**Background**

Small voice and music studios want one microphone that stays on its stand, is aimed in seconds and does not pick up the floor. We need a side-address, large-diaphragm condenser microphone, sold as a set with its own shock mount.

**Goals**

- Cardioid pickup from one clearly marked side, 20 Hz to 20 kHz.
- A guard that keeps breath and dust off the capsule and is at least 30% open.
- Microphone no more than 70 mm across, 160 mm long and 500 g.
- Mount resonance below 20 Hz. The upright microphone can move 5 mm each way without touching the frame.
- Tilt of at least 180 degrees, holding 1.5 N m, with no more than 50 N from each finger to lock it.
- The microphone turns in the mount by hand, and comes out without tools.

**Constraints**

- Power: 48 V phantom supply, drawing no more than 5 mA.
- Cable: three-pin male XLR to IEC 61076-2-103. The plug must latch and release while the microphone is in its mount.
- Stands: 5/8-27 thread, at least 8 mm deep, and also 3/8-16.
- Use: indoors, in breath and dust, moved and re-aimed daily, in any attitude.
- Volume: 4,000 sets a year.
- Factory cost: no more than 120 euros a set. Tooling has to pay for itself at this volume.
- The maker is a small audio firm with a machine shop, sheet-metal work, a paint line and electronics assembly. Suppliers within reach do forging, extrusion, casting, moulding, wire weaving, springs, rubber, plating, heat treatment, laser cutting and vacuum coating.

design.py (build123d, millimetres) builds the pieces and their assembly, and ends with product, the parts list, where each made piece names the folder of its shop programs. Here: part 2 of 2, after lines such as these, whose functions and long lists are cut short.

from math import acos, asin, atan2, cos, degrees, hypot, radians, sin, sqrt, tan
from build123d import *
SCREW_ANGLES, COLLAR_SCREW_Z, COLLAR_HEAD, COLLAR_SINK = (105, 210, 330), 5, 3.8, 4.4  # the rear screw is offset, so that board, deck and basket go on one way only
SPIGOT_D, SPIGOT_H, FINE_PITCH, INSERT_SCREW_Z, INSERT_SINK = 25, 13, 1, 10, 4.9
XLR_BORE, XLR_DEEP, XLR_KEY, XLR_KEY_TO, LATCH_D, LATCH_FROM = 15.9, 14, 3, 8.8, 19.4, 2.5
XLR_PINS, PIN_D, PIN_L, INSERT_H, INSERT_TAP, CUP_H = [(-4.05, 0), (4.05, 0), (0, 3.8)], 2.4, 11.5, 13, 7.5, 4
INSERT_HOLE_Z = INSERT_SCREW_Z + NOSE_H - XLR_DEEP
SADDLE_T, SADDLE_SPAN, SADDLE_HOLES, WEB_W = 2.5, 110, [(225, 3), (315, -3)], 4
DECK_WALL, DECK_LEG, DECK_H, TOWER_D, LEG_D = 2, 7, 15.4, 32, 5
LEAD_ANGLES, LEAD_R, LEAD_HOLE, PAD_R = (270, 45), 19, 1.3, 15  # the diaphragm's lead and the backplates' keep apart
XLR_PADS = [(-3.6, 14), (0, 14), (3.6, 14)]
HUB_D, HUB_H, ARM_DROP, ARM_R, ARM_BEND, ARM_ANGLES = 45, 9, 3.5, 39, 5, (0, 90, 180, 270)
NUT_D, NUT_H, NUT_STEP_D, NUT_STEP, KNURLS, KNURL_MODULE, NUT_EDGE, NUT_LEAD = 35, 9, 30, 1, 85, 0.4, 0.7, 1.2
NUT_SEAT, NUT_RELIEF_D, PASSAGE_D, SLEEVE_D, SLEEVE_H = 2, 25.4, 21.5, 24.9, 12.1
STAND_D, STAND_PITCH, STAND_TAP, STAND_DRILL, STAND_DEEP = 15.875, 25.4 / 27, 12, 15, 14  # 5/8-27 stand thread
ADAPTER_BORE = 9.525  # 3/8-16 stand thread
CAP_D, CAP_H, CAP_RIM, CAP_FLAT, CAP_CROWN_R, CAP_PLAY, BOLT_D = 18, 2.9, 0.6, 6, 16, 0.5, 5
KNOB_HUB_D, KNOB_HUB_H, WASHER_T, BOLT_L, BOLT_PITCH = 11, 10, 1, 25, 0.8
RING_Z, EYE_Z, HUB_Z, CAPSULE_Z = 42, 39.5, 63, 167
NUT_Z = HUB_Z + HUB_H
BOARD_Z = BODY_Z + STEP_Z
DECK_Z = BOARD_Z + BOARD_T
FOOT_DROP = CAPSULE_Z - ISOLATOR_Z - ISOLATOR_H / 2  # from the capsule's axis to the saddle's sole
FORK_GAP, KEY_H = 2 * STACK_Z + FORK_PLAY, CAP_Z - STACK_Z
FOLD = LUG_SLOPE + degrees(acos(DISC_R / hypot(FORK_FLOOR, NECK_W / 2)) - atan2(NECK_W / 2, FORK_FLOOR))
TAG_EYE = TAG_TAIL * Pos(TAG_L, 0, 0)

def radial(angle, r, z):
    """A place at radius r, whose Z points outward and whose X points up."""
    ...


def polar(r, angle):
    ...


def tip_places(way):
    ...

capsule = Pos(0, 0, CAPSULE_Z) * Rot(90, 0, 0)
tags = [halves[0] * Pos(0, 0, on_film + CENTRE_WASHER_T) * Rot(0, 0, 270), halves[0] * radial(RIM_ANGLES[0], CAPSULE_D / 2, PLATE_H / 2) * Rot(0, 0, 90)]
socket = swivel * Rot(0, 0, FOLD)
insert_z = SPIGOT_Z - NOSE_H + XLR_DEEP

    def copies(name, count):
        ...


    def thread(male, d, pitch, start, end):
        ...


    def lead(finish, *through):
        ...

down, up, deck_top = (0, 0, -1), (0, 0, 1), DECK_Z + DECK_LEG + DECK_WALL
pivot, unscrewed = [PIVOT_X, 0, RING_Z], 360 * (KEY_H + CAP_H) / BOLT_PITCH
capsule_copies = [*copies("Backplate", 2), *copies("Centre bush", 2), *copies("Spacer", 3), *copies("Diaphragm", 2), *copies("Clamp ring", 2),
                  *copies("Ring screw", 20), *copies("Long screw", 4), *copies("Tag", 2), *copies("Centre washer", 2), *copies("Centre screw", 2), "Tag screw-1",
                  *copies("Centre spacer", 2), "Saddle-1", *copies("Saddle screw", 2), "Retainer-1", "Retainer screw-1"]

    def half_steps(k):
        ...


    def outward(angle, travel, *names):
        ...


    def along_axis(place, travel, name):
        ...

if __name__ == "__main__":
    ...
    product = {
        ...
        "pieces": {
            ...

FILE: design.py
            **{name: {"bought": "braided elastic cord 2 mm, crimped loop, 370 long when slack, 6 N at a third longer", "material": "rubber", "finish": "black rubber", "flexible": True, "grams": 2}
               for name in ("Upper cord", "Lower cord")},
            "XLR insert": {"bought": "XLR male insert, 3 gold-plated pins, solder cups", "material": "PBT-GF30", "finish": "black plastic", "grams": 5,
                           "threads": [thread(False, 2.5, 0.45, [0, -XLR_KEY_TO, INSERT_HOLE_Z], [0, INSERT_TAP - XLR_KEY_TO, INSERT_HOLE_Z])]},
            "Thread adapter": {"bought": "stand thread adapter 5/8-27 to 3/8-16", "material": "brass", "finish": "brass", "grams": 11,
                               "threads": [thread(True, STAND_D, STAND_PITCH, [0, 0, 0], [0, 0, 1 - STAND_TAP]), thread(False, ADAPTER_BORE, 25.4 / 16, [0, 0, 0], [0, 0, 1 - STAND_TAP])]},
            "Insert screw": {"bought": "countersunk cross-recess screw ISO 7046 M2.5x10", "material": "steel", "finish": "nickel", "grams": 0.3,
                             "threads": [thread(True, 2.5, 0.45, [0, 0, -1.1], [0, 0, -10])]},
            "Collar screw": {"bought": "countersunk cross-recess screw ISO 7046 M2x6", "material": "steel", "finish": "blackened steel", "grams": 0.2,
                             "threads": [thread(True, 2, 0.4, [0, 0, -0.9], [0, 0, -6])]},
            "Ring screw": {"bought": "ISO7045 M1.6x4", "finish": "brass"}, "Centre screw": {"bought": "ISO7045 M1.6x4", "finish": "brass"},
            "Long screw": {"bought": "ISO7045 M1.6x10", "finish": "brass"}, "Tag screw": {"bought": "ISO7045 M2x3"},
            "Saddle screw": {"bought": "ISO7045 M2x5"}, "Deck screw": {"bought": "ISO7045 M2x14"}, "Retainer screw": {"bought": "TAPPING 2.9x9.5"},
            "Bolt": {"bought": f"ISO4017 M5x{BOLT_L}"}, "Washer": {"bought": "ISO7089 M5"},
            "Centre washer": {"bought": "plain washer 1.7 x 4 x 0.3, for M1.6", "material": "brass", "finish": "brass", "grams": 0.03},
            "Disc spring": {"bought": "disc spring DIN 2093 A, 14 x 7.2 x 0.8, 797 N", "material": "spring steel 51CrV4", "finish": "blackened steel", "grams": 0.7, "flexible": True},
            "Tag": {"bought": "solder tag M2, tail bent up 45 deg", "material": "brass, tinned", "finish": "tinned", "grams": 0.06},
            "Wave washer": {"bought": "wave spring washer 25 x 35 x 0.4, free height 1.8, 65 N at 1.2", "material": "spring steel", "finish": "bright steel", "grams": 1.4, "flexible": True},
            "Shim": {"bought": "shim ring 25 x 35 x 0.5, steel, DIN 988", "material": "steel", "finish": "bright steel", "grams": 1.8},
            "Circlip": {"bought": "shaft circlip DIN 471 25 x 1.2, groove 23.9 x 1.3", "material": "spring steel", "finish": "blackened spring steel", "grams": 1.8},
        },
        "bodies": {
            "frame": ["Ring-1"],
            "socket": ["Socket-1", "Thread adapter-1", "Disc spring-1", "Washer-1"],
            "jaw": ["Pivot nut-1"],
            "knob": ["Knob-1", "Bolt-1"],
            "cradle": ["Hub-1", *copies("Arm", 4), *copies("Bead", 4), "Wave washer-1"],
            "nut": ["Nut-1", "Shim-1", "Circlip-1"],
            "microphone": ["Spigot-1", "XLR insert-1", "Insert screw-1", "Body-1", "Badge-1", "Board-1", "Deck-1", *copies("Deck screw", 3), "Isolator-1",
                           *capsule_copies, "Collar-1", *copies("Collar screw", 3), *copies("Mesh shell", 2), *copies("Gauze shell", 2), "Strap-1"],
        },
        "joins": [
            *[[sleeve, "Ring-1", "braze"] for sleeve in [*copies("Ball", 4), "Ferrule-1"]], ["Lug-1", "Ferrule-1", "braze"],
            *[[f"Post-{k + 1}", other, "braze"] for k in range(8) for other in ("Ring-1", f"Ball-{k % 4 + 1}")],  # the whole frame goes through the furnace once, in a jig
            *[[f"Tip-{k}", f"Post-{k}", "braze"] for k in range(1, 9)],
            *[[f"Arm-{k}", other, "braze"] for k in range(1, 5) for other in ("Hub-1", f"Bead-{k}")],
            *[[shell, other, "solder"] for shell in copies("Mesh shell", 2) for other in ("Collar-1", "Strap-1")], ["Strap-1", "Collar-1", "solder"],
            *[[f"Gauze shell-{k}", other, "solder"] for k in (1, 2) for other in ("Collar-1", f"Mesh shell-{k}")],
            *[[f"Centre bush-{k}", f"Backplate-{k}", "press"] for k in (1, 2)],
            *[[f"Clamp ring-{k}", f"Diaphragm-{k}", "glue"] for k in (1, 2)],  # while the film is taut; the screws then clamp the joint
            ["Spigot-1", "Body-1", "glue"],  # thread locker, so that the mount's nut lets go first
            ["Knob-1", "Bolt-1", "overmould"], ["Badge-1", "Body-1", "glue"],
            ["Isolator-1", "Deck-1", "snap"], ["Circlip-1", "Nut-1", "snap"],
        ],
        "joints": [
            {"name": "tilt", "type": "hinge", "on": "frame", "moves": "socket", "at": pivot, "axis": [0, 1, 0], "range": [0, 180 + 2 * FOLD],
             "after": {"clamp": 90}, "lifted": True, "holds_by": ["Friction washer-1", "Pivot nut-1"]},
            {"name": "key", "type": "slide", "on": "socket", "moves": "jaw", "at": pivot, "axis": [0, -1, 0], "range": [0, KEY_H + CAP_H], "after": {"clamp": unscrewed}, "comes_out": True},
            {"name": "clamp", "type": "screw", "on": "jaw", "moves": "knob", "at": pivot, "axis": [0, 1, 0], "pitch": BOLT_PITCH, "range": [0, unscrewed], "comes_out": True},
            # The cradle floats every way on both cords
            {"name": "sway", "type": "hinge", "on": "frame", "moves": "cradle", "at": [0, 0, EYE_Z], "axis": [0, 1, 0], "range": [-15, 15], "flexes": "Upper cord-1"},
            {"name": "aim", "type": "hinge", "on": "cradle", "moves": "nut", "at": [0, 0, NUT_Z], "axis": [0, 0, 1], "holds_by": ["Wave washer-1", "Shim-1"]},
            {"name": "mount", "type": "screw", "on": "nut", "moves": "microphone", "at": [0, 0, NUT_Z], "axis": [0, 0, 1], "pitch": FINE_PITCH,
             "range": [0, 360 * (NUT_H - NUT_SEAT)], "comes_out": True},
        ],
        "stops": [{"joint": "tilt", "at": at, "between": ["Socket-1", "Lug-1"]} for at in (0, 180 + 2 * FOLD)],
        "slings": [[cord, "frame", "cradle"] for cord in ("Upper cord-1", "Lower cord-1")],
        "cables": [
            # Soldered to the loose tags first; later led through deck and board, and soldered from below
            *[lead(finish, ((tag * TAG_EYE).position, (0, -1, -1)), *[((*polar(LEAD_R, a), z), down) for z in (CAPSULE_Z - FOOT_DROP, deck_top, deck_top - DECK_WALL)], ((*polar(PAD_R, a), DECK_Z), down))
              for finish, tag, a in zip(("red plastic", "blue plastic"), tags, LEAD_ANGLES)],
            *[lead(finish, ((*pin, insert_z + INSERT_H + CUP_H), up), ((*pad, BOARD_Z), up))
              for finish, pin, pad in zip(("green plastic", "red plastic", "blue plastic"), XLR_PINS, XLR_PADS)],
        ],
        "order": [
            {"group": "frame", "steps": [
                {"put": ["Ring-1"]}, {"put": [*copies("Ball", 4)], "along": "Ring-1"},
                {"group": "lug", "steps": [{"put": ["Lug-1"]}, {"put": ["Ferrule-1"], "from": [0, -1, 0], "travel": 10}]}, {"put": ["@lug"], "along": "Ring-1"},
                {"put": copies("Post", 8)[:4], "from": [0, 0, 1], "travel": 8}, {"put": copies("Post", 8)[4:], "from": [0, 0, -1], "travel": 8},
                *[along_axis(place, 6, f"Tip-{k + 1}") for k, place in enumerate(tip_places(1) + tip_places(-1))]]},
            {"put": ["@frame"]},
            {"group": "cradle", "steps": [
                {"put": ["Hub-1"]}, *[outward(a, 10, f"Arm-{k + 1}") for k, a in enumerate(ARM_ANGLES)], {"put": copies("Bead", 4), "from": [0, 0, -1], "travel": 6},
                {"put": ["Nut-1"], "from": [0, 0, 1], "travel": 15},
                *[{"put": [name], "from": [0, 0, -1], "travel": 10} for name in ("Wave washer-1", "Shim-1", "Circlip-1")]]},
            {"put": ["@cradle"], "from": [0, 0, 1], "travel": 60},
            {"put": ["Upper cord-1"], "in_place": "threaded"}, {"put": ["Lower cord-1"], "in_place": "threaded"},  # closed loops, stretched and hooked on
            {"put": ["Friction washer-1"], "from": [0, -1, 0], "travel": 5}, {"put": ["Friction washer-2"], "from": [0, 1, 0], "travel": 5},
            {"group": "socket", "steps": [{"put": ["Socket-1"]}, along_axis(socket * Rot(-90, 0, 0), 15, "Thread adapter-1")]},

            {"put": ["@socket"], "from": [0, 0, 1], "travel": 40}, {"put": ["Pivot nut-1"], "from": [0, -1, 0], "travel": 6},
            *[{"put": [name], "from": [0, 1, 0], "travel": 5} for name in ("Disc spring-1", "Washer-1")],
            {"group": "knob", "steps": [{"put": ["Bolt-1"]}, {"put": ["Knob-1"], "from": [0, 1, 0], "travel": 20}]},  # moulded on, not pushed on
            {"put": ["@knob"], "from": [0, 1, 0], "travel": 20},

            {"group": "microphone", "steps": [
                {"group": "head", "steps": [
                    {"put": ["Deck-1"]}, {"put": ["Isolator-1"], "from": [0, 0, 1], "travel": 8},
                    {"group": "capsule", "steps": [
                        *half_steps(1), {"put": ["Spacer-3"], "from": [0, 1, 0], "travel": 5},
                        {"group": "rear half", "steps": half_steps(2)}, {"put": ["@rear half"], "from": [0, 1, 0], "travel": 10},
                        {"put": ["Long screw-1", "Long screw-2"], "from": [0, -1, 0], "travel": 14},
                        {"put": ["Long screw-3", "Long screw-4", "Centre screw-2"], "from": [0, 1, 0], "travel": 14},
                        *[along_axis(place, 8, name) for place, names in zip(tags, (("Tag-1", "Centre screw-1"), ("Tag-2", "Tag screw-1"))) for name in names],
                        {"put": ["Saddle-1"], "from": [0, 0, -1], "travel": 12},
                        *[along_axis(capsule * radial(a, 0, z), 8, f"Saddle screw-{k + 1}") for k, (a, z) in enumerate(SADDLE_HOLES)]]},
                    {"put": ["@capsule"], "from": [0, 0, 1], "travel": 15},
                    *[{"put": [name], "from": [0, 0, -1], "travel": 15} for name in ("Retainer-1", "Retainer screw-1")]]},
                {"put": ["@head"]},  # capsule down in a nest, where it stays until the deck screws are in
                {"put": ["Board-1"], "from": [0, 0, -1], "travel": 15},  # it lies on the deck's legs, and is wired and tested there
                {"group": "housing", "steps": [{"put": ["Body-1"]}, {"put": ["Spigot-1"], "from": [0, 0, -1], "travel": 12}]},
                {"put": ["@housing"], "from": [0, 0, -1], "travel": 15},  # its step shuts the board in
                {"put": copies("Deck screw", 3), "from": [0, 0, 1], "travel": 20},
                {"put": ["XLR insert-1"], "from": [0, 0, -1], "travel": 35}, outward(270, 12, "Insert screw-1"),
                {"group": "basket", "steps": [
                    {"put": ["Collar-1"]}, *[{"put": [name], "from": [0, 0, 1], "travel": 70} for name in (*copies("Gauze shell", 2), *copies("Mesh shell", 2), "Strap-1")]]},
                {"put": ["@basket"], "from": [0, 0, 1], "travel": 70},
                *[outward(a, 10, f"Collar screw-{k + 1}") for k, a in enumerate(SCREW_ANGLES)], outward(270, 5, "Badge-1")]},
            {"put": ["@microphone"], "from": [0, 0, 1], "travel": 25},
        ],
        "show": [
            {"move": {"clamp": 90}, "seconds": 0.6}, {"move": {"tilt": 120}, "seconds": 1.2}, {"move": {"clamp": 0}, "seconds": 0.5},
            {"move": {"aim": 60}, "seconds": 0.9}, {"move": {"aim": 0}, "seconds": 0.8},
            *[{"move": {"sway": swing}, "seconds": 0.4} for swing in (8, -6, 4, -2, 0)],
        ],
        "spec": {"volts": 48, "mates": [["Socket-1", "5/8-27"]], "loads": [{"joint": "tilt", "newton_metres": 1.5}]},
    }
